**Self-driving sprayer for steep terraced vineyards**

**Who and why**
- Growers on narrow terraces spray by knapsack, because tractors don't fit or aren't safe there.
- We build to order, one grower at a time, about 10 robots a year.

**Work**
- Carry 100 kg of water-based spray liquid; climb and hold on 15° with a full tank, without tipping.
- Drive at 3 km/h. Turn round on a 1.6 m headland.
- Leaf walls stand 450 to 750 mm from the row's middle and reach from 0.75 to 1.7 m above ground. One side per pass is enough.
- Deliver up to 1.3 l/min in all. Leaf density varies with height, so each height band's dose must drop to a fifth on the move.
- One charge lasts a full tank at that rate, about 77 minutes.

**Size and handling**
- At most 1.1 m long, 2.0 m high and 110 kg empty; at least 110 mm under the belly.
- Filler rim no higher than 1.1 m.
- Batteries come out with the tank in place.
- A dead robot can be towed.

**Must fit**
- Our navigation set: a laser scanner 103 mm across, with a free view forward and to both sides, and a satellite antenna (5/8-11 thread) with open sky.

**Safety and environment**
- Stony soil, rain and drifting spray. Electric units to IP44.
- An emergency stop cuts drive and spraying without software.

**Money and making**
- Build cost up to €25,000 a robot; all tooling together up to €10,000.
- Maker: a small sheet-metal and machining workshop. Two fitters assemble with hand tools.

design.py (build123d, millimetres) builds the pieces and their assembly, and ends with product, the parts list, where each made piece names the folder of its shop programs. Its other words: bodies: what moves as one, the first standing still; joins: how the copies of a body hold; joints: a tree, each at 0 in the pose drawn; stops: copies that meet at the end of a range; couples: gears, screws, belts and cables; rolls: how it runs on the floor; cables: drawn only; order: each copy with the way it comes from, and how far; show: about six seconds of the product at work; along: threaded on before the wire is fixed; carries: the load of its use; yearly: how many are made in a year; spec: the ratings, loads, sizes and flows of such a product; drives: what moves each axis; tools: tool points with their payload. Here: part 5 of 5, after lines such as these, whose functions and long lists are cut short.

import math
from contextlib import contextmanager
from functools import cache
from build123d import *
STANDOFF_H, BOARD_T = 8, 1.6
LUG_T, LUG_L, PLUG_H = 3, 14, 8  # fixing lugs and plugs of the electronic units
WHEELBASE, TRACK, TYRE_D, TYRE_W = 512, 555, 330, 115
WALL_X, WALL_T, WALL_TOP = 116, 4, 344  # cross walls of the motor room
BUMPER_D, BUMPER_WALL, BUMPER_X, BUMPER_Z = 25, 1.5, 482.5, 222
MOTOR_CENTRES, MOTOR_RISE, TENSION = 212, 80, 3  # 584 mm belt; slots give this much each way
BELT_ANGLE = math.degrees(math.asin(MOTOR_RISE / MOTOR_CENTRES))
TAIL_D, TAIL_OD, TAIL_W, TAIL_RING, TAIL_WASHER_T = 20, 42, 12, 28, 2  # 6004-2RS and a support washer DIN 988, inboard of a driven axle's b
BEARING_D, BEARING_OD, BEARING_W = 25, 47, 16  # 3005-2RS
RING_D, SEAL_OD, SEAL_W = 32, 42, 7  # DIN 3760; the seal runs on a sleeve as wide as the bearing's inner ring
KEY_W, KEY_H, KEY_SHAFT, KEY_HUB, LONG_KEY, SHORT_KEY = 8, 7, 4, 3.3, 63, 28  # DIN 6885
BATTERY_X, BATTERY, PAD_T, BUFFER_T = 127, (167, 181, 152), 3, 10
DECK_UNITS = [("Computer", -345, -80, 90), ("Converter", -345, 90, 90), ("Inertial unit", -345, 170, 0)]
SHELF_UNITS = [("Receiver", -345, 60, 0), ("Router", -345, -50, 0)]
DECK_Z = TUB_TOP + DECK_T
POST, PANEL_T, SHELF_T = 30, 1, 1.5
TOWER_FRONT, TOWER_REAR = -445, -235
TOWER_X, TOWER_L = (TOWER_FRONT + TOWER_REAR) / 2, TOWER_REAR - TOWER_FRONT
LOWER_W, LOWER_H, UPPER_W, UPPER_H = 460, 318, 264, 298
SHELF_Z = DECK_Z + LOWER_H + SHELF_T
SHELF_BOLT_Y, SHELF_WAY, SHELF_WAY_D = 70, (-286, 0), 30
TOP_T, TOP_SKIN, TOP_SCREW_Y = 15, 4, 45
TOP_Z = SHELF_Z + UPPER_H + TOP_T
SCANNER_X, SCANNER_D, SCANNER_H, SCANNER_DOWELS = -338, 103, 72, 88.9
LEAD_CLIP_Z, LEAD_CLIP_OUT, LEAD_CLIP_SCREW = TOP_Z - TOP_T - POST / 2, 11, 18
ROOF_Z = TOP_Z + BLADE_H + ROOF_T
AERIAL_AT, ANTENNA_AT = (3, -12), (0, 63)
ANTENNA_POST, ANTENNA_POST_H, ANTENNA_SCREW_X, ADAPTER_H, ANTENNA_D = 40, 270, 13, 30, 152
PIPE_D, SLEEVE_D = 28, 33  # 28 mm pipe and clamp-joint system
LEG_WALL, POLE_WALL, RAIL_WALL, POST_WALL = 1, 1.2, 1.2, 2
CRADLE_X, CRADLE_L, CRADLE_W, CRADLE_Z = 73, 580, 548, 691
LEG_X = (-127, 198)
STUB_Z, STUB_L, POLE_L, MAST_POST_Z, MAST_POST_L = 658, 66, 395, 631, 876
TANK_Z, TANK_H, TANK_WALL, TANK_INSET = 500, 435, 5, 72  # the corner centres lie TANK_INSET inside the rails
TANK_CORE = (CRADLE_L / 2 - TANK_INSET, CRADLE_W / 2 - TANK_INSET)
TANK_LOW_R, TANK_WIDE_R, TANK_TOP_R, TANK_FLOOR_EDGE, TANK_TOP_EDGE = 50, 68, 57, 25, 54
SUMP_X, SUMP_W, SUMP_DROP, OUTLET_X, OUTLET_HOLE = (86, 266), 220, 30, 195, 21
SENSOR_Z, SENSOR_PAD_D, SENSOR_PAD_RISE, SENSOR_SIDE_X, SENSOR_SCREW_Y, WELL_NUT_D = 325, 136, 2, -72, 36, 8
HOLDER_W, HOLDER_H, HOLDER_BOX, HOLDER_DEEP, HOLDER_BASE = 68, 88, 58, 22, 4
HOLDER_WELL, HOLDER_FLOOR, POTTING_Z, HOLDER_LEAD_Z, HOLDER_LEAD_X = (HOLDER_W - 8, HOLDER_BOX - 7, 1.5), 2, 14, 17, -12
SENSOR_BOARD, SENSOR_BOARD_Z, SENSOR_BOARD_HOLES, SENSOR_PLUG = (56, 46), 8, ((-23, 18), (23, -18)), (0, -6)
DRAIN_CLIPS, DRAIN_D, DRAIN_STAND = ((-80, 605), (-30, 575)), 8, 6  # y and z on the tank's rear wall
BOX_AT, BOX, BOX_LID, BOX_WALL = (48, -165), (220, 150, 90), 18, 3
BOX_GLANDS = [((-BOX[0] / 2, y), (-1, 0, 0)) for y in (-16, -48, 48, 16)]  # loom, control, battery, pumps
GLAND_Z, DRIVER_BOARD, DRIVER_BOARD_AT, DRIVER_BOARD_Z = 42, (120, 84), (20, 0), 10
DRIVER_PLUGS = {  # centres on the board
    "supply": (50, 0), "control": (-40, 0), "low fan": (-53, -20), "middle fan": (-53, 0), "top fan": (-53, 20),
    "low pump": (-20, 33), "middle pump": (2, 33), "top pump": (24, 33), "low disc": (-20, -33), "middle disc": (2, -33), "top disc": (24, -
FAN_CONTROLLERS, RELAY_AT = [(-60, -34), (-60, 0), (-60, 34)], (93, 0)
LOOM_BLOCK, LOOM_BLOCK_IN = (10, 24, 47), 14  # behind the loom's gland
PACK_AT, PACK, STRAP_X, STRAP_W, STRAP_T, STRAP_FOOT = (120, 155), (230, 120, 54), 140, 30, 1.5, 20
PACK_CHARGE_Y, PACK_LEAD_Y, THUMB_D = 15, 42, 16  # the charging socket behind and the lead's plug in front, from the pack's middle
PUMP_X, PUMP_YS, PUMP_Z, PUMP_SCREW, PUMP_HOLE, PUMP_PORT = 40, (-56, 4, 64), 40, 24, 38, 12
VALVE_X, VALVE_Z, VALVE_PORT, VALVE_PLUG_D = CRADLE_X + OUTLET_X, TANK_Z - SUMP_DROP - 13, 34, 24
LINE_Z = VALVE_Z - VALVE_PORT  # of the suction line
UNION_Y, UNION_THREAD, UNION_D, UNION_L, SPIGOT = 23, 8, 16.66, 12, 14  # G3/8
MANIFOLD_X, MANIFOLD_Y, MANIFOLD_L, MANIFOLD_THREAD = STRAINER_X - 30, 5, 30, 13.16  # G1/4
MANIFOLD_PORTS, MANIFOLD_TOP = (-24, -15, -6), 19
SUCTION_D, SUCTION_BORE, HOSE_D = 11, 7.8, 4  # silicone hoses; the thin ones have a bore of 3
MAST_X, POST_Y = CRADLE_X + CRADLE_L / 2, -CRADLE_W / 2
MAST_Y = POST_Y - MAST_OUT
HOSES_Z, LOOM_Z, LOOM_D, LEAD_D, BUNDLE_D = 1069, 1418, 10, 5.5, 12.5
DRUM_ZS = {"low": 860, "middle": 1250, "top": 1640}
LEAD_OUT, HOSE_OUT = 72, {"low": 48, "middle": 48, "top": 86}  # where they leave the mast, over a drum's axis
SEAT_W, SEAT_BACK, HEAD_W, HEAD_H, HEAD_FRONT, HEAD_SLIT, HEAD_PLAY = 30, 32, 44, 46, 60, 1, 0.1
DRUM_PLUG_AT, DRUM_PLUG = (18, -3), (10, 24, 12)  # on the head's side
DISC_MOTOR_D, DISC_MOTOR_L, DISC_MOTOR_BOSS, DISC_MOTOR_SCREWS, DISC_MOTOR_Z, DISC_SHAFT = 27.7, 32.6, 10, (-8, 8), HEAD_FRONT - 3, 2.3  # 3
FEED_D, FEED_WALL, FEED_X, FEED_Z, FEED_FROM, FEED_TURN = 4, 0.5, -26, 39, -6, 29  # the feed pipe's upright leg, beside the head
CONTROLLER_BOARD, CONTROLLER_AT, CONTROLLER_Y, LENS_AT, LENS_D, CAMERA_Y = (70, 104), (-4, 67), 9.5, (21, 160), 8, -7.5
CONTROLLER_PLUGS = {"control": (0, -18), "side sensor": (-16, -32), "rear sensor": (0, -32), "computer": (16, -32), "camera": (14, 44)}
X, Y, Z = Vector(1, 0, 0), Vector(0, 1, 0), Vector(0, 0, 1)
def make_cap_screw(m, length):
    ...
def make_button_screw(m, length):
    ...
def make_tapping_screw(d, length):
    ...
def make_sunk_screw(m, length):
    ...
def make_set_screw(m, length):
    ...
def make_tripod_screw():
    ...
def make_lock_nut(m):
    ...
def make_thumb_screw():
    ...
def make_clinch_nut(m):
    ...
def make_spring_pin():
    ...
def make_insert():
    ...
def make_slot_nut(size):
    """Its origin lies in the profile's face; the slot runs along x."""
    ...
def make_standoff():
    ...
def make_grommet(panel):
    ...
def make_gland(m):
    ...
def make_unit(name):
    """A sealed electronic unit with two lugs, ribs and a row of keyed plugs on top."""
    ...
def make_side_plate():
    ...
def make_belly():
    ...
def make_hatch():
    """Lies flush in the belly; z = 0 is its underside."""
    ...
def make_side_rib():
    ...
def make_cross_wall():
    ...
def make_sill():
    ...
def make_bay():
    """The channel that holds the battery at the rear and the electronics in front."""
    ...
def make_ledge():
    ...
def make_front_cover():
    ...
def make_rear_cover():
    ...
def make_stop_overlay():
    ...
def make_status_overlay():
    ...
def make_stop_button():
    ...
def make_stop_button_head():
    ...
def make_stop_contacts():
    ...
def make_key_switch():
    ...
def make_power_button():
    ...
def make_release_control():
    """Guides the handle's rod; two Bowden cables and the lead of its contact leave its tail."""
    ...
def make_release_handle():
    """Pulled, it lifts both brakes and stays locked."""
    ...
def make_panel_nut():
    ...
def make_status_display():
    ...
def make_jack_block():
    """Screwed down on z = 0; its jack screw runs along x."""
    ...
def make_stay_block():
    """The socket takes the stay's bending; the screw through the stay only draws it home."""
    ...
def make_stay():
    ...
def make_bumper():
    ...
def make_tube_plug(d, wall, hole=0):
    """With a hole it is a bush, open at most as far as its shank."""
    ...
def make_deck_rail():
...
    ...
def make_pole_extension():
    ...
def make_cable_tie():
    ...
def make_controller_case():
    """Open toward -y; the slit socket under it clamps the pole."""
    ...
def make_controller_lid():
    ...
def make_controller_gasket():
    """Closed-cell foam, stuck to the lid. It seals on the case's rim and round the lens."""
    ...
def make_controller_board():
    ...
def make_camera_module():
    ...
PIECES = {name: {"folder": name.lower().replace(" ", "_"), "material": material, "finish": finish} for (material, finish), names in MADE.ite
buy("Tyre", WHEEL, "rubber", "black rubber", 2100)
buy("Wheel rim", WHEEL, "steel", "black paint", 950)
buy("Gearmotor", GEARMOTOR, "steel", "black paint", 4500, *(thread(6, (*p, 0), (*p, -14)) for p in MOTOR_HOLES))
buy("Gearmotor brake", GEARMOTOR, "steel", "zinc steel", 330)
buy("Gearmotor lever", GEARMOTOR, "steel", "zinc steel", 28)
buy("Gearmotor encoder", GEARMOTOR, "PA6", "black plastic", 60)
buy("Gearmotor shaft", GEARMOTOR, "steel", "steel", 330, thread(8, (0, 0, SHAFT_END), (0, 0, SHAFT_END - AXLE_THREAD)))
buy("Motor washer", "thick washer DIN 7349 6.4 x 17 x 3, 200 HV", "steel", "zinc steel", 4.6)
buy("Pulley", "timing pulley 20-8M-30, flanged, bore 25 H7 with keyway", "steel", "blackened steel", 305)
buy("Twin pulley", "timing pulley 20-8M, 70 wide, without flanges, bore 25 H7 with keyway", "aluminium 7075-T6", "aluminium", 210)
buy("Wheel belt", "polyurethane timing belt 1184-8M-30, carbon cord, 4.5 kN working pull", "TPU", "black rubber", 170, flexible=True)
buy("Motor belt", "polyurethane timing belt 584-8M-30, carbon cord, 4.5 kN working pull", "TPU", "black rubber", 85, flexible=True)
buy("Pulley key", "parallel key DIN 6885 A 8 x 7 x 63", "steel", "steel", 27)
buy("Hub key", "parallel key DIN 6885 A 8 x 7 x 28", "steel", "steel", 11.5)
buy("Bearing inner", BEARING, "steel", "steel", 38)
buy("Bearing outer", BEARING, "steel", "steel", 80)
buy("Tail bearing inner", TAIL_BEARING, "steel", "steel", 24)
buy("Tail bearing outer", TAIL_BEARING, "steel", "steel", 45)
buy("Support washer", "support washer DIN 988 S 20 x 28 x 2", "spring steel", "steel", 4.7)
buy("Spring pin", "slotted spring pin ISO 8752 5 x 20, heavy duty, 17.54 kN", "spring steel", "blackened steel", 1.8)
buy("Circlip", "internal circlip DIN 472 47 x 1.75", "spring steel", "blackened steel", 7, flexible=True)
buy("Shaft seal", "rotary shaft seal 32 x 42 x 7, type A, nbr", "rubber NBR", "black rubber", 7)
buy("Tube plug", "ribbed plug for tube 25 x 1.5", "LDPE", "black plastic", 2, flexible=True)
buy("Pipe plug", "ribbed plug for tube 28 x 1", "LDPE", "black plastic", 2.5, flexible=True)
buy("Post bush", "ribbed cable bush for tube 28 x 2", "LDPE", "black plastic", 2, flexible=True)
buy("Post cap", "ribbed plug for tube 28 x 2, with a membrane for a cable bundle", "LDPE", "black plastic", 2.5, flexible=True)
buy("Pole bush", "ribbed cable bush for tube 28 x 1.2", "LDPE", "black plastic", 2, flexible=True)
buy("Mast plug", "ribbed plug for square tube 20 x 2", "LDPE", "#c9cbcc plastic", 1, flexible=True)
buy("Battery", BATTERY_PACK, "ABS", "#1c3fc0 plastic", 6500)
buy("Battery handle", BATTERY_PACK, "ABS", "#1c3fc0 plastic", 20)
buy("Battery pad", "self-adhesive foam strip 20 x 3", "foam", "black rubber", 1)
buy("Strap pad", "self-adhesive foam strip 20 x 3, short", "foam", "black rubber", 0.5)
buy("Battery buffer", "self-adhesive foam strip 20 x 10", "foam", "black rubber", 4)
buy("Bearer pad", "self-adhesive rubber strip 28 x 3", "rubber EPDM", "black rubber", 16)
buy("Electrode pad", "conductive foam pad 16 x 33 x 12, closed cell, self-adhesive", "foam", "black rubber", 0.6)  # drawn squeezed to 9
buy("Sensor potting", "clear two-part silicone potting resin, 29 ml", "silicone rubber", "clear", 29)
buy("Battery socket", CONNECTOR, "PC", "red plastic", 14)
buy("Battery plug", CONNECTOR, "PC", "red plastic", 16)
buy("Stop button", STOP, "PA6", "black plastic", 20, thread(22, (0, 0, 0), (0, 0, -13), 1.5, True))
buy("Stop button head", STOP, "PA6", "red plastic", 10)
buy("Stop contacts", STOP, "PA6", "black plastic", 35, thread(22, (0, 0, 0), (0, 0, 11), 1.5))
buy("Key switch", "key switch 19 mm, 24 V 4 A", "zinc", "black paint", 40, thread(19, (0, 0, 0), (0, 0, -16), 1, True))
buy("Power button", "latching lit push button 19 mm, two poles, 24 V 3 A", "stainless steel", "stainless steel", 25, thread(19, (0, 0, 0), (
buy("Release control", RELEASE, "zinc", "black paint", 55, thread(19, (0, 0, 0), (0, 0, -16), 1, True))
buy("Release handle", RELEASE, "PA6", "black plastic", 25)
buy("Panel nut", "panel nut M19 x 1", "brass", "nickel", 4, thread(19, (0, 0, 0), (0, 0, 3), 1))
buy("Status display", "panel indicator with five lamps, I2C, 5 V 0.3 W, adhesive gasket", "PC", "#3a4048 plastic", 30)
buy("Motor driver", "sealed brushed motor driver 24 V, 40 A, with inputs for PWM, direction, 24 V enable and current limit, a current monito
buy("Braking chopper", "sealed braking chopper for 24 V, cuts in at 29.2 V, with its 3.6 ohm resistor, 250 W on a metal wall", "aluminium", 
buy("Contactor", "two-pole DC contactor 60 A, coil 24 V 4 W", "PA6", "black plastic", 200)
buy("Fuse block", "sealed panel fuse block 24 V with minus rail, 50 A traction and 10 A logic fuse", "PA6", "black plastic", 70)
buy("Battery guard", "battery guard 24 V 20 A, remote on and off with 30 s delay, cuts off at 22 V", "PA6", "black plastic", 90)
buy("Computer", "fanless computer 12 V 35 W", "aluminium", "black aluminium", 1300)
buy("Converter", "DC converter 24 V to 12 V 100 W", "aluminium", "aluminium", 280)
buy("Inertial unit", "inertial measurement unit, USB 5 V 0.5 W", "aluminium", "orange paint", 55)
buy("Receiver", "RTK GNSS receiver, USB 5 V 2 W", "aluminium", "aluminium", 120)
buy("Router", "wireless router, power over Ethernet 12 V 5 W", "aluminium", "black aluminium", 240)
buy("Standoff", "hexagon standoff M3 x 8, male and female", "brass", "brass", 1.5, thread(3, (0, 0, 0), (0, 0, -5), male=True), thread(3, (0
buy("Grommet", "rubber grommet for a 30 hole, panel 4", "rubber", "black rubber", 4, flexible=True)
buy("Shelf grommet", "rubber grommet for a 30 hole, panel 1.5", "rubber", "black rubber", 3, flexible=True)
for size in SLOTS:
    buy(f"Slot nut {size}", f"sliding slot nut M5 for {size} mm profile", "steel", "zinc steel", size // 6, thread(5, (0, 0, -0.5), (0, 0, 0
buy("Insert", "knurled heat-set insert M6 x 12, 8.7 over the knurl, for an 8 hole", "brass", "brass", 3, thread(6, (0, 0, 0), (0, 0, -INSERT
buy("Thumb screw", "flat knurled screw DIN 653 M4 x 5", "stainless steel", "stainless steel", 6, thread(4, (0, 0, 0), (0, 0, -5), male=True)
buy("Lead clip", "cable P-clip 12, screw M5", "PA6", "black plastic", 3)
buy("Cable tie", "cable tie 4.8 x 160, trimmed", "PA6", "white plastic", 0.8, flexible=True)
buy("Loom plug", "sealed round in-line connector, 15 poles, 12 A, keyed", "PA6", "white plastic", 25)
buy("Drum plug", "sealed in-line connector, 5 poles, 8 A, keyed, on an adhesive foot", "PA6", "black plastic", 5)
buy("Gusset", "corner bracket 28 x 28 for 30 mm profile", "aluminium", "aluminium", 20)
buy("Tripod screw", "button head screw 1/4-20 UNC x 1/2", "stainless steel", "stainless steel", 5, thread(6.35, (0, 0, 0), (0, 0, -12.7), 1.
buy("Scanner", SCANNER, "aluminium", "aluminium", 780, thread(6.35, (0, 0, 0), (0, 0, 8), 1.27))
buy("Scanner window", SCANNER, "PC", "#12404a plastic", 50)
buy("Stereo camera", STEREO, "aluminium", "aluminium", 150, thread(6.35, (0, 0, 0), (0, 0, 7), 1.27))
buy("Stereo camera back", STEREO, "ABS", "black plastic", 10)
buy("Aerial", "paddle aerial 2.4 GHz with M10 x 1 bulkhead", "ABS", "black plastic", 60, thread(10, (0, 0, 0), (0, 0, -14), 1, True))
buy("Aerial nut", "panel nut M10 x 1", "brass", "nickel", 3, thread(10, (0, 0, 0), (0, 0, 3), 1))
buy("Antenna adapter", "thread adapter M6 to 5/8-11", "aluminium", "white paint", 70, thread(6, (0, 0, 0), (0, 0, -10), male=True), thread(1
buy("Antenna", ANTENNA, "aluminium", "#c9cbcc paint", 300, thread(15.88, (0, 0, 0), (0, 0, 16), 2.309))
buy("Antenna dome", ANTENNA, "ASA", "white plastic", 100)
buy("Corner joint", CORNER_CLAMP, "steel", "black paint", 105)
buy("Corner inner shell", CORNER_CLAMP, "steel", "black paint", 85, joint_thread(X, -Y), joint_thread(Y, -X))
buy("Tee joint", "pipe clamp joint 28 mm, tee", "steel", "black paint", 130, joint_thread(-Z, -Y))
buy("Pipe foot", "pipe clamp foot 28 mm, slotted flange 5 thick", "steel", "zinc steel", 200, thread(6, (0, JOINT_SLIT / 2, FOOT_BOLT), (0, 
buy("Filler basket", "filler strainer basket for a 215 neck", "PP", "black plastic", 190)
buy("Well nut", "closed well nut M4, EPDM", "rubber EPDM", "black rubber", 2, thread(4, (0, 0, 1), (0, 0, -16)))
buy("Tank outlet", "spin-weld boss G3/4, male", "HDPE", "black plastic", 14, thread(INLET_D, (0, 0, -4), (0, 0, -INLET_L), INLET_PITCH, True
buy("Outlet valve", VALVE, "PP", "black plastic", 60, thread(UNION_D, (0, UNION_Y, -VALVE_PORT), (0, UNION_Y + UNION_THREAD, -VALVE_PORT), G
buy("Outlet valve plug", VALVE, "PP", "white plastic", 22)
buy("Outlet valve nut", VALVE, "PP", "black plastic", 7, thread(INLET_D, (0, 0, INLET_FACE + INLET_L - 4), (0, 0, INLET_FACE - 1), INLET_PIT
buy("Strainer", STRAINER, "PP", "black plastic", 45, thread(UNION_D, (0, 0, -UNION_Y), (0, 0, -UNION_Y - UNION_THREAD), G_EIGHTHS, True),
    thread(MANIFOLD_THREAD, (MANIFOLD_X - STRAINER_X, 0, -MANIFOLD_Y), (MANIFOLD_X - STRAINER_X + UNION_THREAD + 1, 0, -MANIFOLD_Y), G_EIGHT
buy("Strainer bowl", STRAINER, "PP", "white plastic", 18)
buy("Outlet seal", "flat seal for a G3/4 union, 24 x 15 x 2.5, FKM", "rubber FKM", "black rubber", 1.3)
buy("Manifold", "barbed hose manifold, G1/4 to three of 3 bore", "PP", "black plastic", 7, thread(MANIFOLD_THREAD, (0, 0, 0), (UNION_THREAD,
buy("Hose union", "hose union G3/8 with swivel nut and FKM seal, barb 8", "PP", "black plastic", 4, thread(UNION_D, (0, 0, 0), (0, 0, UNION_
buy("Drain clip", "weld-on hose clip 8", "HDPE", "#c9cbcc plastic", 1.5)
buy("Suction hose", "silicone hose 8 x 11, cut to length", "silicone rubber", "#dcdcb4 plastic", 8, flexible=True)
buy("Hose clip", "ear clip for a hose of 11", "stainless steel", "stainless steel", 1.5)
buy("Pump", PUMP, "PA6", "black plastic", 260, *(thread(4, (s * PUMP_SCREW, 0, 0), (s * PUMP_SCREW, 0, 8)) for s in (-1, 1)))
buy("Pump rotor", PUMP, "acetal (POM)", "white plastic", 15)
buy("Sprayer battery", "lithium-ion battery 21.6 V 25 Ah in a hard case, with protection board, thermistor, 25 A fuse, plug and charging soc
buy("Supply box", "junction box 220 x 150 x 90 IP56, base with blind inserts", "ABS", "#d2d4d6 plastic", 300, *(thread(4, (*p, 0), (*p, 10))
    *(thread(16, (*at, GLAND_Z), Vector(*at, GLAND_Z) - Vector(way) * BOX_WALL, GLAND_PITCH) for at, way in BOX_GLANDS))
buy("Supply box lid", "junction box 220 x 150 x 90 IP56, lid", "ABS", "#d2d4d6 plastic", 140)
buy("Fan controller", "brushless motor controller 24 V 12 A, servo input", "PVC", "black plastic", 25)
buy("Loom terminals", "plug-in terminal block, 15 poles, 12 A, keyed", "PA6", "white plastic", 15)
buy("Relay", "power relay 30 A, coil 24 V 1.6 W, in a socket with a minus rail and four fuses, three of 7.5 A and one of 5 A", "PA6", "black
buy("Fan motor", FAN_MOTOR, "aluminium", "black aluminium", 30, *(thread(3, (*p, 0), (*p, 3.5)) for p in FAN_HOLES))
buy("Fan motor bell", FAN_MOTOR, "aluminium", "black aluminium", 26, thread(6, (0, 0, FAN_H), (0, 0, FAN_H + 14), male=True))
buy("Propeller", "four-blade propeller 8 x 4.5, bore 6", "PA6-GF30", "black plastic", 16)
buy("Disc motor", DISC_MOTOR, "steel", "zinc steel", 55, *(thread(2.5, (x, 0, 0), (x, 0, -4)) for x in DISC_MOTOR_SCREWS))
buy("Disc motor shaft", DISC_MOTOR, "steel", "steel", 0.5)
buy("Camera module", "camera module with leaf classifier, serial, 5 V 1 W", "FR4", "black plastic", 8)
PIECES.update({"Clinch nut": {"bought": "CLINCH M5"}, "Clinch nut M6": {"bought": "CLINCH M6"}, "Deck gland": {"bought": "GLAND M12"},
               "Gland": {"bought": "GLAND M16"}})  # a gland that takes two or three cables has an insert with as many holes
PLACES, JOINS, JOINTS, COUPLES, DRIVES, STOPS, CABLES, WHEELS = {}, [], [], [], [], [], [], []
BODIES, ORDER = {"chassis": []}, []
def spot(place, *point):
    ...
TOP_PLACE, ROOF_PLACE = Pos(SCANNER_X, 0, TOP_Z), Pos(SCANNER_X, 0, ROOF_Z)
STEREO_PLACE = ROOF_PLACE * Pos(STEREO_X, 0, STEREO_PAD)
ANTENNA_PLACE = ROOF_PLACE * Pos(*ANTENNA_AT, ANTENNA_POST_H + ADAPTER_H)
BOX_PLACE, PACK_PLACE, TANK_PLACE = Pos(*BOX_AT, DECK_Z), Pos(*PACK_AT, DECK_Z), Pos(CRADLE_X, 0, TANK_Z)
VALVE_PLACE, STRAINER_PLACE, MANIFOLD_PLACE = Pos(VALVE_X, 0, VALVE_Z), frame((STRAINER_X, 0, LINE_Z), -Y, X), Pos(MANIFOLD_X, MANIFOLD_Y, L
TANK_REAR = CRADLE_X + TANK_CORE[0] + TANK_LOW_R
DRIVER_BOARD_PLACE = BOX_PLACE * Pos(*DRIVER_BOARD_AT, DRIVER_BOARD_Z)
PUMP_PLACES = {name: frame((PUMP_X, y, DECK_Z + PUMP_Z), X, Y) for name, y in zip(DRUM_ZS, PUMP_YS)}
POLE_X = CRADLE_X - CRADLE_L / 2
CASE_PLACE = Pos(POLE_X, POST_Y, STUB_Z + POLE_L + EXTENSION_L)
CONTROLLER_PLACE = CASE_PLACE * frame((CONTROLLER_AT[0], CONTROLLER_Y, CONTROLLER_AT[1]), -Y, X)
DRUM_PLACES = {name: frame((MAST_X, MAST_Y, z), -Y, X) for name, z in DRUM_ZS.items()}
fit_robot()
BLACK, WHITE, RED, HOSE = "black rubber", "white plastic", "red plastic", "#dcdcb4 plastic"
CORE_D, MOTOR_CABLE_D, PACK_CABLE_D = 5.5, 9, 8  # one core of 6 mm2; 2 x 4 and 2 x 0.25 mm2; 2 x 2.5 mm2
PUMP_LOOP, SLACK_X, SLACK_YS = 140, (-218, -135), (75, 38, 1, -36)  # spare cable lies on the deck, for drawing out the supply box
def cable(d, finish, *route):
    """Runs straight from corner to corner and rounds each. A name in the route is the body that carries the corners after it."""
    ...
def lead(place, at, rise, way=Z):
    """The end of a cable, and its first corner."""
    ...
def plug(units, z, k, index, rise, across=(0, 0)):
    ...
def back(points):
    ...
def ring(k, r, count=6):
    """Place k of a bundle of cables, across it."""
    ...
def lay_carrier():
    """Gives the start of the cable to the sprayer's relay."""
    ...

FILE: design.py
def lay_tower():
    deck = lambda k, index, rise: plug(DECK_UNITS, DECK_Z, k, index, rise)
    shelf = lambda k, index, rise: plug(SHELF_UNITS, SHELF_Z, k, index, rise)
    down = lambda k, high: [(SHELF_WAY[0] + ring(k, 7, 4)[0], SHELF_WAY[1] + ring(k, 7, 4)[1], z) for z in (high, 600)]
    sill = TOP_Z - TOP_T - POST - 22
    clip = lambda x, y, *heights: [(TOWER_REAR + LEAD_CLIP_OUT + x, y, z) for z in (*heights, sill)]  # the leads from above pass the clip and come in under the top beam
    cable(4, RED, *deck(1, 0, 50), *back(deck(0, 7, 27)))
    cable(3, BLACK, *deck(2, 0, 80), *back(deck(0, 6, 47)))
    cable(4, BLACK, *shelf(0, 1, 35), *down(1, SHELF_Z + 67), *back(deck(0, 4, 70)))
    cable(5, BLACK, *shelf(1, 1, 35), *down(3, SHELF_Z + 73), *back(deck(0, 3, 70)))
    cable(6, BLACK, spot(TOP_PLACE, SCANNER_D / 2 + 8, 0, 9), *clip(-2.6, 0, TOP_Z + 9, TOP_Z - 12), *down(0, sill), *back(deck(0, 1, 70)))
    camera = lead(STEREO_PLACE, (11, -40, 15), 24, X)
    drop = TOWER_FRONT - 9 - SCANNER_X  # there the front left blade hides the lead from the scanner
    upper, lower = (-width / 2 - PANEL_T - 3 for width in (UPPER_W, LOWER_W))  # its white lead runs down the front and round the left side
    cable(4, WHITE, *camera, (camera[1].X, upper + 14, camera[1].Z), (camera[1].X, upper + 14, ROOF_Z - 16), (TOWER_FRONT - 9, drop, ROOF_Z - 16),
          (TOWER_FRONT - 9, drop, TOP_Z - 5), (TOWER_FRONT - 9, -100, SHELF_Z + 170), (TOWER_FRONT - 7, upper - 3, SHELF_Z + 85), (TOWER_X + 20, upper - 4, SHELF_Z + 20),
          (TOWER_REAR - 35, lower, SHELF_Z + 70), (TOWER_REAR - 35, lower, SHELF_Z - 60), (TOWER_REAR + 12, lower, SHELF_Z - 95), (TOWER_REAR + 12, lower + 75, SHELF_Z - 130), *back(deck(0, 2, 70)))
    aerial = lead(ROOF_PLACE, (*AERIAL_AT, -14), 15, -Z)
    cable(3, BLACK, *aerial, *clip(4.2, 0, aerial[1].Z), *back(shelf(1, 0, 190)))
    antenna = lead(ANTENNA_PLACE, (0, 22, -10), 14, -Z)
    beside = ANTENNA_AT[1] + ANTENNA_POST / 2 + 3
    cable(4, BLACK, *antenna, (SCANNER_X, beside, ROOF_Z + ANTENNA_POST_H - 20), (SCANNER_X, beside, ROOF_Z + 12), (SCANNER_X + 45, beside, ROOF_Z + 10), *clip(1.6, 3.3, ROOF_Z + 8), *back(shelf(0, 0, 196)))


def gland(k, inside, outside, across=(0, 0)):
    """Out through a gland of the supply box."""
    at, way = BOX_GLANDS[k]
    middle = spot(BOX_PLACE, *at, GLAND_Z) + Z.cross(Vector(way)) * across[0] + Z * across[1]
    return [middle - Vector(way) * inside, middle + Vector(way) * outside]


def lay_supply(stop_loop):
    """Gives the place in the box where the mast's loom begins. Before the box is drawn out, the battery's lead is unplugged; the other cables have the slack."""
    board = lambda name, rise: lead(DRIVER_BOARD_PLACE, (*DRIVER_PLUGS[name], BOARD_T), rise)
    relay = lambda k, rise: lead(BOX_PLACE, (RELAY_AT[0], RELAY_AT[1] + 14 * k, BOX_WALL + 30 + PLUG_H), rise)
    box = lambda *p: spot(BOX_PLACE, *p)
    pack = lead(PACK_PLACE, (-PACK[0] / 2 - 8, PACK_LEAD_Y, 33), 165, -X)
    cable(PACK_CABLE_D, RED, *pack, *back(gland(2, 42, 106)), box(30, 30, 68), *back(relay(1, 30)))
    slack = [(x, y, DECK_Z + 2.5) for k, y in enumerate(SLACK_YS) for x in SLACK_X[::(-1) ** k]]
    cable(4, BLACK, *stop_loop, (*slack[0][:2], stop_loop[-1][2]), *slack, (-205, -100, 430), *back(gland(1, 30, 90, (0, 3))), box(20, -24, 72), *back(relay(-1, 30)))
    cable(4, RED, *relay(0, 18), *back(board("supply", 47)))
    loom = gland(0, LOOM_BLOCK_IN, 58)
    for k, name in enumerate(DRUM_ZS):
        x, y = FAN_CONTROLLERS[k]
        unit = lambda along, rise: lead(BOX_PLACE, (x + along, y, BOX_WALL + 10), rise)
        cable(5, RED, *relay(0, 24 + 4 * k), *back(unit(2, 52 + 4 * k)))
        cable(2, BLACK, *board(f"{name} fan", 18), *back(unit(10, 17)))
        cable(4, BLACK, *unit(-12, GLAND_Z - 13), loom[0] + X * 12, loom[0])
        cable(3, BLACK, *board(f"{name} disc", 34), loom[0] + X * 30, loom[0])
        motor = lead(PUMP_PLACES[name], (0, 0, -72), 16, -Z)
        out, turn, lane, far = gland(3, 22, 75 + 4 * k, ring(k, 2.5, 3)), -102 + 3 * k, motor[1].X - 28 - 4 * k, motor[1].Y + PUMP_LOOP
        loop = [(*p, DECK_Z + 2) for p in ((out[1].X, turn), (lane, turn), (lane, far), (motor[1].X, far))]
        cable(2.5, BLACK, *board(f"{name} pump", 30), *out, *loop, *back(motor))
    barb, (up, down) = spot(VALVE_PLACE, 0, -26, -VALVE_PORT), [(TANK_REAR + DRAIN_STAND, y) for y, _ in DRAIN_CLIPS]  # the drain hose is stowed on the tank's rear wall
    cable(DRAIN_D, HOSE, barb, barb - 45 * Y, (205, -85, 392), (205, -145, 392), (300, -135, 400), (*up, 480), (*up, 657), (*down, 657), (*down, 545))
    return loom


def up_the_pole(k, plug_name):
    """From under the camera's pole to a plug of the controller."""
    x, y = ring(k, 4.2, 4)
    end = lead(CONTROLLER_PLACE, (*CONTROLLER_PLUGS[plug_name], BOARD_T), 23.8)
    return [(POLE_X + x, POST_Y + y, STUB_Z - 40), spot(CASE_PLACE, x, y, 6), *back(end)]


def lay_controller():
    control = lead(DRIVER_BOARD_PLACE, (*DRIVER_PLUGS["control"], BOARD_T), 32)
    cable(5, BLACK, *control, *gland(1, 45, 110, (0, -2)), (-178, -145, 395), (POLE_X, -145, 395), (POLE_X, -230, 450), (POLE_X, POST_Y + 4, 520), *up_the_pole(1, "control"))
    cable(4, BLACK, *plug(DECK_UNITS, DECK_Z, 0, 0, 50), (TOWER_REAR + 16, -160, 500), (TOWER_REAR + 14, -250, 540), *up_the_pole(0, "computer"))
    cable(2, BLACK, *lead(CONTROLLER_PLACE, (*CONTROLLER_PLUGS["camera"], BOARD_T), 15.5), spot(CASE_PLACE, LENS_AT[0], CAMERA_Y - 1.5, 135), spot(CASE_PLACE, LENS_AT[0], CAMERA_Y - 1.5, LENS_AT[1] - 12))
    a, b = TANK_CORE[0] + TANK_TOP_R + 9, TANK_CORE[1] + TANK_TOP_R + 9  # just off the tank's upper walls
    tank = lambda x, y, z: spot(TANK_PLACE, x, y, SENSOR_Z + z)
    under = lambda k: [(POLE_X + 32 * k, POST_Y - 30, CRADLE_Z + 40), (POLE_X + 32 * k, POST_Y - 30, STUB_Z - 40)]
    for seat, way_out, plug_name, k, route in (
            (SENSOR_SEATS[0], ((HOLDER_LEAD_X, -18), (HOLDER_LEAD_X, -HOLDER_H / 2)), "side sensor", 3, [tank(-190, -b - 5, -36), tank(-240, -b - 14, -10), *under(1)]),
            (SENSOR_SEATS[1], ((18, SENSOR_PLUG[1]), (HOLDER_W / 2 + 14, SENSOR_PLUG[1])), "rear sensor", 2, [tank(a, b - 36, -6), tank(a - 36, b, -6), tank(36 - a, b, -14), tank(-a, b - 36, -14), tank(-a, 60 - b, -14), tank(-a - 32, -b - 10, -40), *under(-1)[1:]])):
        place = TANK_PLACE * seat * Pos(0, 0, 1)
        cable(3, BLACK, spot(place, *SENSOR_PLUG, SENSOR_BOARD_Z + BOARD_T + 1.5), *(spot(place, *p, HOLDER_LEAD_Z) for p in way_out), *route, *up_the_pole(k, plug_name))


def lay_mast(loom):
    """The loom ends at the plug under the post. From there each drum has its own lead, which slides in the mast and draws on its own part of the loop."""
    # The ties round the loop of leads and the hoses' coil are not drawn
    top, plug_z = MAST_POST_Z + MAST_POST_L, MAST_POST_Z - 16
    beside, lead_side, hose_side = BOX_AT[1] - BOX[1] / 2 - 10, -2.2, 2.7
    cable(LOOM_D, BLACK, *loom, (loom[1].X, beside, 450), (-30, beside, 410), (50, beside, 398), (170, beside, 415), (260, beside - 10, 465), (MAST_X, POST_Y, 560), (MAST_X, POST_Y, plug_z))
    for k, name in enumerate(DRUM_ZS):
        place, drum = DRUM_PLACES[name], f"{name} drum"
        at = lambda *p: spot(place, *p)
        (dx, dy), x, dz = ring(k, 3.3, 3), (5, -0.8, 2)[k], (0, -7, 7)[k]
        (plug_y, plug_side), middle, tag = DRUM_PLUG_AT, -(HEAD_W + DRUM_PLUG[0]) / 2, DISC_MOTOR_Z - DISC_MOTOR_L - 2
        cable(LEAD_D, BLACK, (MAST_X + dx, POST_Y + dy, plug_z), (MAST_X + dx, POST_Y + dy, top + 33 - dz), (MAST_X - 62 + dz / 2, POST_Y - 10 + dy, top + 33 - dz),
              (MAST_X - 85 + dz, POST_Y - 70, top - 40), (MAST_X - 58, MAST_Y - lead_side, LOOM_Z + dz), (MAST_X + x, MAST_Y - lead_side, LOOM_Z + dz),
              drum, at(x, LEAD_OUT, lead_side), at(x - 48, LEAD_OUT, lead_side), at(middle, plug_y + DRUM_PLUG[1] / 2, plug_side))
        cable(3, BLACK, drum, at(middle - 1, 9, plug_side - DRUM_PLUG[2] / 2), at(middle - 1, 6, -34), at(-12.8, 0, -34))
        cable(2.5, BLACK, drum, at(middle, 27, plug_side + DRUM_PLUG[2] / 2), at(middle, 27, tag), at(0, 35, tag), at(0, 8.2, tag))
        tail = lead(MANIFOLD_PLACE, (MANIFOLD_PORTS[k], 0, MANIFOLD_TOP - 9), 33)
        port = lambda s, rise: lead(PUMP_PLACES[name], (s * PUMP_PORT, 27, 15), rise, Y)
        cable(HOSE_D, HOSE, *tail, *back(port(1, 26)))
        y, r, (cx, cz) = POST_Y - 22 - 5 * k, 55 - 5 * k, (193, 700)  # the spare length hangs in a coil on the rail
        coil = [(cx + r / math.cos(math.pi / 6) * math.cos(a), y - n * 0.8, cz + r / math.cos(math.pi / 6) * math.sin(a)) for n in range(-1, 7) for a in [math.pi / 6 * (2 * n - 1)]]
        entry, x, out = HOSES_Z + 5 * (k - 1), (2, 5, 0.5)[k], HOSE_OUT[name]
        end = [at(x, out, hose_side), at(FEED_X - 32, out, hose_side), at(FEED_X - 32, FEED_FROM - 22, hose_side), at(FEED_X, FEED_FROM - 22, FEED_Z), at(FEED_X, FEED_FROM + 8, FEED_Z)]
        behind = (LEG_X[1] - 17 + 4.2 * k, POST_Y + 18)  # up between the tank and the leg
        cable(HOSE_D, HOSE, *port(-1, 34), (84 + 6 * k, -112, 486), (*behind, 487), (*behind, 575), (cx - 40, POST_Y + 4, 615), (cx - 36, y, coil[0][2]), *coil, (cx + r - 10, y - 6, 800), (215 + 6 * k, y - 6, 900), (240, y - 20, 1020 + 20 * k),
              (300, MAST_Y + 10, entry + 14), (MAST_X - 25, MAST_Y - hose_side, entry), (MAST_X + x, MAST_Y - hose_side, entry), drum, *end)


lay_tower()
lay_mast(lay_supply(lay_carrier()))
lay_controller()

if __name__ == "__main__":
    assembly = Compound(children=[
        *[at * make_belly() for at in PLACES["Belly"]],  # Belly
        *[at * make_side_plate() for at in PLACES["Side plate"]],  # Side plate
        *[at * make_clinch_nut(6) for at in PLACES["Clinch nut M6"]],  # Clinch nut M6
        *[at * make_jack_block() for at in PLACES["Jack block"]],  # Jack block
        *[at * make_cross_wall() for at in PLACES["Cross wall"]],  # Cross wall
        *[at * make_sill() for at in PLACES["Sill"]],  # Sill
        *[at * make_bay() for at in PLACES["Bay"]],  # Bay
        *[at * make_clinch_nut(5) for at in PLACES["Clinch nut"]],  # Clinch nut
        *[at * make_side_rib() for at in PLACES["Side rib"]],  # Side rib
        *[at * make_ledge() for at in PLACES["Ledge"]],  # Ledge
        *[at * make_pulley() for at in PLACES["Pulley"]],  # Pulley
        *[at * make_twin_pulley() for at in PLACES["Twin pulley"]],  # Twin pulley
        *[at * make_axle() for at in PLACES["Axle"]],  # Axle
        *[at * make_short_axle() for at in PLACES["Short axle"]],  # Short axle
        *[at * make_bearing_inner(BEARING_D, RING_D, BEARING_W) for at in PLACES["Bearing inner"]],  # Bearing inner
        *[at * make_bearing_outer(RING_D, BEARING_OD, BEARING_W) for at in PLACES["Bearing outer"]],  # Bearing outer
        *[at * make_bearing_housing() for at in PLACES["Bearing housing"]],  # Bearing housing
        *[at * make_bearing_inner(TAIL_D, TAIL_RING, TAIL_W) for at in PLACES["Tail bearing inner"]],  # Tail bearing inner
        *[at * make_bearing_outer(TAIL_RING, TAIL_OD, TAIL_W) for at in PLACES["Tail bearing outer"]],  # Tail bearing outer
        *[at * make_support_washer() for at in PLACES["Support washer"]],  # Support washer
        *[at * make_axle_hanger() for at in PLACES["Axle hanger"]],  # Axle hanger
        *[at * make_circlip() for at in PLACES["Circlip"]],  # Circlip
        *[at * make_seal_sleeve() for at in PLACES["Seal sleeve"]],  # Seal sleeve
        *[at * make_shaft_seal() for at in PLACES["Shaft seal"]],  # Shaft seal
        *[at * make_key(LONG_KEY) for at in PLACES["Pulley key"]],  # Pulley key
        *[at * make_key(SHORT_KEY) for at in PLACES["Hub key"]],  # Hub key
        *[at * make_end_washer() for at in PLACES["End washer"]],  # End washer
        *[at * make_pulley_spacer() for at in PLACES["Pulley spacer"]],  # Pulley spacer
        *[at * make_nut_plate() for at in PLACES["Nut plate"]],  # Nut plate
        *[at * make_gearmotor() for at in PLACES["Gearmotor"]],  # Gearmotor
        *[at * make_gearmotor_shaft() for at in PLACES["Gearmotor shaft"]],  # Gearmotor shaft
        *[at * make_gearmotor_brake() for at in PLACES["Gearmotor brake"]],  # Gearmotor brake
        *[at * make_gearmotor_lever() for at in PLACES["Gearmotor lever"]],  # Gearmotor lever
        *[at * make_gearmotor_encoder() for at in PLACES["Gearmotor encoder"]],  # Gearmotor encoder
        *[at * make_motor_bracket() for at in PLACES["Motor bracket"]],  # Motor bracket
        *[at * make_bracket_foot() for at in PLACES["Bracket foot"]],  # Bracket foot
        *[at * make_bracket_gusset() for at in PLACES["Bracket gusset"]],  # Bracket gusset
        *[at * make_motor_washer() for at in PLACES["Motor washer"]],  # Motor washer
        *[at * make_belt(WHEELBASE, 0) for at in PLACES["Wheel belt"]],  # Wheel belt
        *[at * make_belt(MOTOR_CENTRES, BELT_ANGLE) for at in PLACES["Motor belt"]],  # Motor belt
        *[at * make_hatch() for at in PLACES["Hatch"]],  # Hatch
        *[at * make_stay_block() for at in PLACES["Stay block"]],  # Stay block
        *[at * make_spring_pin() for at in PLACES["Spring pin"]],  # Spring pin
        *[at * make_grommet(WALL_T) for at in PLACES["Grommet"]],  # Grommet
        *[at * make_tray() for at in PLACES["Tray"]],  # Tray
        *[at * make_unit("Motor driver") for at in PLACES["Motor driver"]],  # Motor driver
        *[at * make_unit("Contactor") for at in PLACES["Contactor"]],  # Contactor
        *[at * make_unit("Battery guard") for at in PLACES["Battery guard"]],  # Battery guard
        *[at * make_unit("Braking chopper") for at in PLACES["Braking chopper"]],  # Braking chopper
        *[at * make_standoff() for at in PLACES["Standoff"]],  # Standoff
        *[at * make_base_board() for at in PLACES["Base board"]],  # Base board
        *[at * make_battery_socket() for at in PLACES["Battery socket"]],  # Battery socket
        *[at * make_fuse_block() for at in PLACES["Fuse block"]],  # Fuse block
        *[at * make_battery() for at in PLACES["Battery"]],  # Battery
        *[at * make_battery_handle() for at in PLACES["Battery handle"]],  # Battery handle
        *[at * make_battery_pad(PAD_T, BATTERY[1]) for at in PLACES["Battery pad"]],  # Battery pad
        *[at * make_battery_pad(BUFFER_T, BATTERY[1]) for at in PLACES["Battery buffer"]],  # Battery buffer
        *[at * make_battery_stop() for at in PLACES["Battery stop"]],  # Battery stop
        *[at * make_battery_plug() for at in PLACES["Battery plug"]],  # Battery plug
        *[at * make_rear_cover() for at in PLACES["Rear cover"]],  # Rear cover
        *[at * make_stop_overlay() for at in PLACES["Stop overlay"]],  # Stop overlay
        *[at * make_status_overlay() for at in PLACES["Status overlay"]],  # Status overlay
        *[at * make_stop_button() for at in PLACES["Stop button"]],  # Stop button
        *[at * make_stop_button_head() for at in PLACES["Stop button head"]],  # Stop button head
        *[at * make_stop_contacts() for at in PLACES["Stop contacts"]],  # Stop contacts
        *[at * make_key_switch() for at in PLACES["Key switch"]],  # Key switch
        *[at * make_power_button() for at in PLACES["Power button"]],  # Power button
        *[at * make_panel_nut() for at in PLACES["Panel nut"]],  # Panel nut
        *[at * make_status_display() for at in PLACES["Status display"]],  # Status display
        *[at * make_front_cover() for at in PLACES["Front cover"]],  # Front cover
        *[at * make_release_control() for at in PLACES["Release control"]],  # Release control
        *[at * make_release_handle() for at in PLACES["Release handle"]],  # Release handle
        *[at * make_bumper() for at in PLACES["Bumper"]],  # Bumper
        *[at * make_stay() for at in PLACES["Stay"]],  # Stay
        *[at * make_tube_plug(BUMPER_D, BUMPER_WALL) for at in PLACES["Tube plug"]],  # Tube plug
        *[at * make_tower_prop() for at in PLACES["Tower prop"]],  # Tower prop
        *[at * make_insert() for at in PLACES["Insert"]],  # Insert
        *[at * make_cross_bar() for at in PLACES["Cross bar"]],  # Cross bar
        *[at * make_end_rail() for at in PLACES["End rail"]],  # End rail
        *[at * make_deck_rail() for at in PLACES["Deck rail"]],  # Deck rail
        *[at * make_deck() for at in PLACES["Deck"]],  # Deck
        *[at * make_gland(12) for at in PLACES["Deck gland"]],  # Deck gland
        *[at * make_unit("Computer") for at in PLACES["Computer"]],  # Computer
        *[at * make_unit("Converter") for at in PLACES["Converter"]],  # Converter
        *[at * make_unit("Inertial unit") for at in PLACES["Inertial unit"]],  # Inertial unit
        *[at * make_hub() for at in PLACES["Hub"]],  # Hub
        *[at * make_tyre() for at in PLACES["Tyre"]],  # Tyre
        *[at * make_wheel_rim() for at in PLACES["Wheel rim"]],  # Wheel rim
        *[at * make_lower_foot_beam() for at in PLACES["Lower foot beam"]],  # Lower foot beam
        *[at * make_front_post() for at in PLACES["Front post"]],  # Front post
        *[at * make_lower_beam() for at in PLACES["Lower beam"]],  # Lower beam
        *[at * make_lower_side_panel() for at in PLACES["Lower side panel"]],  # Lower side panel
        *[at * make_cross_rail() for at in PLACES["Cross rail"]],  # Cross rail
        *[at * make_rear_post() for at in PLACES["Rear post"]],  # Rear post
        *[at * make_gusset() for at in PLACES["Gusset"]],  # Gusset
        *[at * make_bridge_washer() for at in PLACES["Bridge washer"]],  # Bridge washer
        *[at * make_lower_front_panel() for at in PLACES["Lower front panel"]],  # Lower front panel
        *[at * make_shelf() for at in PLACES["Shelf"]],  # Shelf
        *[at * make_unit("Receiver") for at in PLACES["Receiver"]],  # Receiver
        *[at * make_unit("Router") for at in PLACES["Router"]],  # Router
        *[at * make_grommet(SHELF_T) for at in PLACES["Shelf grommet"]],  # Shelf grommet
        *[at * make_upper_foot_beam() for at in PLACES["Upper foot beam"]],  # Upper foot beam
        *[at * make_upper_post() for at in PLACES["Upper post"]],  # Upper post
        *[at * make_upper_beam() for at in PLACES["Upper beam"]],  # Upper beam
        *[at * make_upper_side_panel() for at in PLACES["Upper side panel"]],  # Upper side panel
        *[at * make_upper_front_panel() for at in PLACES["Upper front panel"]],  # Upper front panel
        *[at * make_lead_clip() for at in PLACES["Lead clip"]],  # Lead clip
        *[at * make_top_plate() for at in PLACES["Top plate"]],  # Top plate
        *[at * make_scanner() for at in PLACES["Scanner"]],  # Scanner
        *[at * make_scanner_window() for at in PLACES["Scanner window"]],  # Scanner window
        *[at * make_roof_blade() for at in PLACES["Roof blade"]],  # Roof blade
        *[at * make_roof() for at in PLACES["Roof"]],  # Roof
        *[at * make_aerial() for at in PLACES["Aerial"]],  # Aerial
        *[at * make_aerial_nut() for at in PLACES["Aerial nut"]],  # Aerial nut
        *[at * make_antenna_post() for at in PLACES["Antenna post"]],  # Antenna post
        *[at * make_stereo_camera() for at in PLACES["Stereo camera"]],  # Stereo camera

        *[at * make_stereo_camera_back() for at in PLACES["Stereo camera back"]],  # Stereo camera back
        *[at * make_antenna_adapter() for at in PLACES["Antenna adapter"]],  # Antenna adapter
        *[at * make_antenna() for at in PLACES["Antenna"]],  # Antenna
        *[at * make_antenna_dome() for at in PLACES["Antenna dome"]],  # Antenna dome
        *[at * make_pump_bracket() for at in PLACES["Pump bracket"]],  # Pump bracket
        *[at * make_pump() for at in PLACES["Pump"]],  # Pump
        *[at * make_pump_rotor() for at in PLACES["Pump rotor"]],  # Pump rotor
        *[at * make_manifold() for at in PLACES["Manifold"]],  # Manifold
        *[at * make_tank_bearer() for at in PLACES["Tank bearer"]],  # Tank bearer
        *[at * make_bearer_pad() for at in PLACES["Bearer pad"]],  # Bearer pad
        *[at * make_hose_clip() for at in PLACES["Hose clip"]],  # Hose clip
        *[at * make_sprayer_battery() for at in PLACES["Sprayer battery"]],  # Sprayer battery
        *[at * make_thumb_screw() for at in PLACES["Thumb screw"]],  # Thumb screw
        *[at * make_battery_strap() for at in PLACES["Battery strap"]],  # Battery strap
        *[at * make_battery_pad(PAD_T, PACK[1]) for at in PLACES["Strap pad"]],  # Strap pad
        *[at * make_supply_box() for at in PLACES["Supply box"]],  # Supply box
        *[at * make_driver_board() for at in PLACES["Driver board"]],  # Driver board
        *[at * make_fan_controller() for at in PLACES["Fan controller"]],  # Fan controller
        *[at * make_loom_terminals() for at in PLACES["Loom terminals"]],  # Loom terminals
        *[at * make_relay() for at in PLACES["Relay"]],  # Relay
        *[at * make_gland(16) for at in PLACES["Gland"]],  # Gland
        *[at * make_supply_box_lid() for at in PLACES["Supply box lid"]],  # Supply box lid
        *[at * make_side_pipe() for at in PLACES["Side pipe"]],  # Side pipe
        *[at * make_tee_joint() for at in PLACES["Tee joint"]],  # Tee joint
        *[at * make_leg() for at in PLACES["Leg"]],  # Leg
        *[at * make_pipe_foot() for at in PLACES["Pipe foot"]],  # Pipe foot
        *[at * make_corner_joint() for at in PLACES["Corner joint"]],  # Corner joint
        *[at * make_corner_inner_shell() for at in PLACES["Corner inner shell"]],  # Corner inner shell
        *[at * make_camera_pole() for at in PLACES["Camera pole"]],  # Camera pole
        *[at * make_tube_plug(PIPE_D, POLE_WALL, PIPE_D) for at in PLACES["Pole bush"]],  # Pole bush
        *[at * make_mast_post() for at in PLACES["Mast post"]],  # Mast post
        *[at * make_tube_plug(PIPE_D, POST_WALL, PIPE_D) for at in PLACES["Post bush"]],  # Post bush
        *[at * make_tube_plug(PIPE_D, POST_WALL, BUNDLE_D) for at in PLACES["Post cap"]],  # Post cap
        *[at * make_end_pipe() for at in PLACES["End pipe"]],  # End pipe
        *[at * make_corner_stub() for at in PLACES["Corner stub"]],  # Corner stub
        *[at * make_tube_plug(PIPE_D, LEG_WALL) for at in PLACES["Pipe plug"]],  # Pipe plug
        *[at * make_tank() for at in PLACES["Tank"]],  # Tank
        *[at * make_tank_outlet() for at in PLACES["Tank outlet"]],  # Tank outlet
        *[at * make_outlet_seal() for at in PLACES["Outlet seal"]],  # Outlet seal
        *[at * make_outlet_valve() for at in PLACES["Outlet valve"]],  # Outlet valve
        *[at * make_outlet_valve_plug() for at in PLACES["Outlet valve plug"]],  # Outlet valve plug
        *[at * make_outlet_valve_nut() for at in PLACES["Outlet valve nut"]],  # Outlet valve nut
        *[at * make_drain_clip() for at in PLACES["Drain clip"]],  # Drain clip
        *[at * make_strainer() for at in PLACES["Strainer"]],  # Strainer
        *[at * make_strainer_bowl() for at in PLACES["Strainer bowl"]],  # Strainer bowl
        *[at * make_well_nut() for at in PLACES["Well nut"]],  # Well nut
        *[at * make_sensor_holder() for at in PLACES["Sensor holder"]],  # Sensor holder
        *[at * make_sensor_board() for at in PLACES["Sensor board"]],  # Sensor board
        *[at * make_electrode_pad() for at in PLACES["Electrode pad"]],  # Electrode pad
        *[at * make_sensor_potting() for at in PLACES["Sensor potting"]],  # Sensor potting
        *[at * make_suction_hose() for at in PLACES["Suction hose"]],  # Suction hose
        *[at * make_hose_union() for at in PLACES["Hose union"]],  # Hose union
        *[at * make_filler_basket() for at in PLACES["Filler basket"]],  # Filler basket
        *[at * make_mast() for at in PLACES["Mast"]],  # Mast
        *[at * make_mast_plug() for at in PLACES["Mast plug"]],  # Mast plug
        *[at * make_drum_carrier() for at in PLACES["Drum carrier"]],  # Drum carrier
        *[at * make_fan_motor() for at in PLACES["Fan motor"]],  # Fan motor
        *[at * make_fan_motor_bell() for at in PLACES["Fan motor bell"]],  # Fan motor bell
        *[at * make_front_guard() for at in PLACES["Front guard"]],  # Front guard
        *[at * make_propeller() for at in PLACES["Propeller"]],  # Propeller
        *[at * make_drum_head() for at in PLACES["Drum head"]],  # Drum head
        *[at * make_disc_motor() for at in PLACES["Disc motor"]],  # Disc motor
        *[at * make_disc_motor_shaft() for at in PLACES["Disc motor shaft"]],  # Disc motor shaft
        *[at * make_disc() for at in PLACES["Disc"]],  # Disc
        *[at * make_feed_pipe() for at in PLACES["Feed pipe"]],  # Feed pipe
        *[at * make_drum_plug() for at in PLACES["Drum plug"]],  # Drum plug
        *[at * make_shroud() for at in PLACES["Shroud"]],  # Shroud
        *[at * make_drum_rim() for at in PLACES["Drum rim"]],  # Drum rim
        *[at * make_rear_guard() for at in PLACES["Rear guard"]],  # Rear guard
        *[at * make_feed_holder() for at in PLACES["Feed holder"]],  # Feed holder
        *[at * make_link_half() for at in PLACES["Link half"]],  # Link half
        *[at * make_loom_plug() for at in PLACES["Loom plug"]],  # Loom plug
        *[at * make_pole_extension() for at in PLACES["Pole extension"]],  # Pole extension
        *[at * make_controller_case() for at in PLACES["Controller case"]],  # Controller case
        *[at * make_controller_board() for at in PLACES["Controller board"]],  # Controller board
        *[at * make_camera_module() for at in PLACES["Camera module"]],  # Camera module
        *[at * make_controller_lid() for at in PLACES["Controller lid"]],  # Controller lid
        *[at * make_controller_gasket() for at in PLACES["Controller gasket"]],  # Controller gasket
        *[at * make_cable_tie() for at in PLACES["Cable tie"]],  # Cable tie
        *[at * make_button_screw(5, 8) for at in PLACES["Button screw M5x8"]],  # Button screw M5x8
        *[at * make_button_screw(5, 10) for at in PLACES["Button screw M5x10"]],  # Button screw M5x10
        *[at * make_button_screw(5, 20) for at in PLACES["Button screw M5x20"]],  # Button screw M5x20
        *[at * make_button_screw(5, 40) for at in PLACES["Button screw M5x40"]],  # Button screw M5x40
        *[at * make_button_screw(6, 16) for at in PLACES["Button screw M6x16"]],  # Button screw M6x16
        *[at * make_button_screw(8, 16) for at in PLACES["Button screw M8x16"]],  # Button screw M8x16
        *[at * make_button_screw(8, 20) for at in PLACES["Button screw M8x20"]],  # Button screw M8x20
        *[at * make_button_screw(8, 45) for at in PLACES["Button screw M8x45"]],  # Button screw M8x45
        *[at * make_cap_screw(2.5, 6) for at in PLACES["Cap screw M2.5x6"]],  # Cap screw M2.5x6
        *[at * make_cap_screw(3, 4) for at in PLACES["Cap screw M3x4"]],  # Cap screw M3x4
        *[at * make_cap_screw(3, 6) for at in PLACES["Cap screw M3x6"]],  # Cap screw M3x6
        *[at * make_cap_screw(3, 10) for at in PLACES["Cap screw M3x10"]],  # Cap screw M3x10
        *[at * make_cap_screw(4, 6) for at in PLACES["Cap screw M4x6"]],  # Cap screw M4x6
        *[at * make_cap_screw(4, 8) for at in PLACES["Cap screw M4x8"]],  # Cap screw M4x8
        *[at * make_cap_screw(4, 10) for at in PLACES["Cap screw M4x10"]],  # Cap screw M4x10
        *[at * make_cap_screw(4, 12) for at in PLACES["Cap screw M4x12"]],  # Cap screw M4x12
        *[at * make_cap_screw(4, 16) for at in PLACES["Cap screw M4x16"]],  # Cap screw M4x16
        *[at * make_cap_screw(4, 30) for at in PLACES["Cap screw M4x30"]],  # Cap screw M4x30
        *[at * make_cap_screw(4, 35) for at in PLACES["Cap screw M4x35"]],  # Cap screw M4x35
        *[at * make_cap_screw(4, 40) for at in PLACES["Cap screw M4x40"]],  # Cap screw M4x40
        *[at * make_cap_screw(4, 50) for at in PLACES["Cap screw M4x50"]],  # Cap screw M4x50
        *[at * make_cap_screw(5, 10) for at in PLACES["Cap screw M5x10"]],  # Cap screw M5x10
        *[at * make_cap_screw(5, 12) for at in PLACES["Cap screw M5x12"]],  # Cap screw M5x12
        *[at * make_cap_screw(5, 45) for at in PLACES["Cap screw M5x45"]],  # Cap screw M5x45
        *[at * make_cap_screw(6, 12) for at in PLACES["Cap screw M6x12"]],  # Cap screw M6x12
        *[at * make_cap_screw(6, 16) for at in PLACES["Cap screw M6x16"]],  # Cap screw M6x16
        *[at * make_cap_screw(6, 20) for at in PLACES["Cap screw M6x20"]],  # Cap screw M6x20
        *[at * make_cap_screw(6, 25) for at in PLACES["Cap screw M6x25"]],  # Cap screw M6x25
        *[at * make_cap_screw(6, 50) for at in PLACES["Cap screw M6x50"]],  # Cap screw M6x50
        *[at * make_cap_screw(8, 20) for at in PLACES["Cap screw M8x20"]],  # Cap screw M8x20
        *[at * make_cap_screw(8, 110) for at in PLACES["Cap screw M8x110"]],  # Cap screw M8x110
        *[at * make_lock_nut(4) for at in PLACES["Lock nut M4"]],  # Lock nut M4
        *[at * make_lock_nut(6) for at in PLACES["Lock nut M6"]],  # Lock nut M6
        *[at * make_set_screw(6, 20) for at in PLACES["Set screw M6x20"]],  # Set screw M6x20
        *[at * make_slot_nut(20) for at in PLACES["Slot nut 20"]],  # Slot nut 20
        *[at * make_slot_nut(30) for at in PLACES["Slot nut 30"]],  # Slot nut 30
        *[at * make_sunk_screw(5, 10) for at in PLACES["Sunk screw M5x10"]],  # Sunk screw M5x10
        *[at * make_sunk_screw(5, 12) for at in PLACES["Sunk screw M5x12"]],  # Sunk screw M5x12
        *[at * make_tapping_screw(2.2, 6.5) for at in PLACES["Tapping screw 2.2x6.5"]],  # Tapping screw 2.2x6.5
        *[at * make_tapping_screw(2.2, 9.5) for at in PLACES["Tapping screw 2.2x9.5"]],  # Tapping screw 2.2x9.5
        *[at * make_tapping_screw(2.9, 9.5) for at in PLACES["Tapping screw 2.9x9.5"]],  # Tapping screw 2.9x9.5
        *[at * make_tapping_screw(2.9, 13) for at in PLACES["Tapping screw 2.9x13"]],  # Tapping screw 2.9x13
        *[at * make_tapping_screw(3.5, 13) for at in PLACES["Tapping screw 3.5x13"]],  # Tapping screw 3.5x13
        *[at * make_tapping_screw(3.5, 16) for at in PLACES["Tapping screw 3.5x16"]],  # Tapping screw 3.5x16
        *[at * make_tripod_screw() for at in PLACES["Tripod screw"]],  # Tripod screw
    ])

SPIN = lambda turns: {f"{name} {what}": 360 * n * turns for name in DRUM_ZS for what, n in (("fan", 4), ("disc", 5), ("pump", 1))}
HEIGHTS = lambda *moves: {f"{name} height": move for name, move in zip(DRUM_ZS, moves)}
product = {
    "name": "PRYSM vineyard spraying robot",
    "yearly": 10,
    "pieces": PIECES,
    "bodies": BODIES,
    "joins": JOINS,
    "joints": JOINTS,
    "stops": STOPS,
    "couples": COUPLES,
    "drives": DRIVES,
    "rolls": {"along": [-1, 0, 0], "wheels": WHEELS},
    "tools": [{"on": "Tank-1", "at": [CRADLE_X, 0, TANK_Z + TANK_H / 2], "payload_kg": 100}],
    "carries": [{"on": ["Tank-1"], "newtons": 1000}],
    # Supply rails
    #   24 V traction, 26 A, 76 A for seconds: battery with its 60 A fuse, plug and socket, 50 A fuse in the battery bay, contactor, both motor drivers; single cores of 6 mm2 throughout.
    #     Downhill the motors return up to 220 W. What the battery can't take, the braking chopper burns at 29.2 V; it lies on the drivers' side of the contactor, 6 mm cable.
    #   24 V logic, 5 A: 10 A fuse in the battery bay, 5 mm cable, battery guard, 4 mm cable to the base board (1.1 A, 2 A fuse, 30 V suppressor, makes 5 V from up to 72) and 5 mm cable to the converter.
    #   12 V, 5 A: converter, 4 mm cable to the computer, which feeds the scanner and the router, and 5 V by USB.
    #   21.6 V sprayer, 15.5 A, 24 A peak: sprayer battery with its 25 A fuse, 8 mm cable, relay, a 7.5 A fuse and a 5 mm cable to each fan controller, 5 A fuse and 4 mm cable to the driver board.
    #     Its 540 Wh last 97 min; the pumps empty the tank in 67.
    #   5 V, 0.3 A: made on the controller board, which the driver board feeds through the 5 mm control cable.
    # Loads and inputs
    #   Left and right gearmotor, 13 A, 38 A peak, and thermistor: its motor driver, 9 mm four-core cable. A hot winding cuts the current back.
    #     PWM, direction, enable and current limit come from the base board, and the current monitor goes to it, 3 mm cable.
    #   Left and right brake, 0.4 A each: the base board's stop loop and brake switch, 4 mm cables.
    #   Left and right encoder: base board, 4 mm cable.
    #   Stop button and key switch, 4 mm cable, and the brake release's contact, 3 mm cable, in series: the base board's stop loop.
    #     It feeds the contactor, the relay, both brakes and the drivers' enable inputs, so opening it cuts all motors and closes the brakes without the processor.
    #   Power button: the battery guard's remote input, 3 mm cable. Off, or under 22 V, the guard cuts the logic rail, and with it both coils.
    #   The button's second pole, which has the computer shut down first, and the status display: the base board's panel plug, 4 mm cable.
    #   Three fan motors, 4.2 A, 7 A peak: a fan controller each, timed by the driver board; 10 mm loom (9 x 0.75 and 6 x 0.25 mm2), loom plug, a 5.5 mm lead each, drum plug.
    #   Three disc motors, 0.5 A each: a switch each on the driver board; the same loom, leads and plugs.
    #   Three pumps, 0.4 A each: a switch each on the driver board, 2.5 mm cables.
    #   Side and rear level sensor, each behind its own resistors, 3 mm cables, and the leaf camera, 2 mm cable: controller board. The pumps' running time counts the tank down from the sensors' mark.
    #   Scanner 6 mm, router 5 mm, stereo camera, receiver, base board and controller board 4 mm, inertial unit 3 mm: computer.
    #   GNSS antenna, 4 mm coaxial lead: receiver. Aerial, 3 mm coaxial lead: router.
    # Limits with a full tank: 15 degrees of slope and 0.5 m/s2. The base board's comparators hold both sides together to 113 N m in one direction, under the 121 that lift the front there.
    #   It climbs 9 degrees of soil without end; steeper ramps and skid turns are short-time work.
    "cables": CABLES,
    "order": ORDER,
    "show": [{"move": HEIGHTS(-55, -20, -15), "seconds": 0.8},
             {"move": {**HEIGHTS(0, 20, 30), **SPIN(1)}, "seconds": 1.2},
             {"move": {"roll": 1200, **SPIN(5)}, "seconds": 4, "steady": True}],
    "spec": {"grams": 98000, "volts": 24, "watts": 900,
             "ip": 44,  # of the electric units, their plugs and the glands; the battery bay, the tower and the drums are open round them
             "flows": [{"of": "water", "bar": 0.05, "in": [VALVE_X, 0, TANK_Z - SUMP_DROP + 2], "out": [MANIFOLD_X + MANIFOLD_PORTS[0], MANIFOLD_Y, LINE_Z + MANIFOLD_TOP - 2],
                        "open": {"outlet valve": 0}, "shut": {"outlet valve": 90}, "bore": 2},
                       {"of": "water", "bar": 0.05, "in": [VALVE_X, 0, TANK_Z - SUMP_DROP + 2], "out": [VALVE_X, -24 - SPIGOT, LINE_Z],
                        "open": {"outlet valve": 180}, "shut": {"outlet valve": 0}, "bore": 4}]},
}
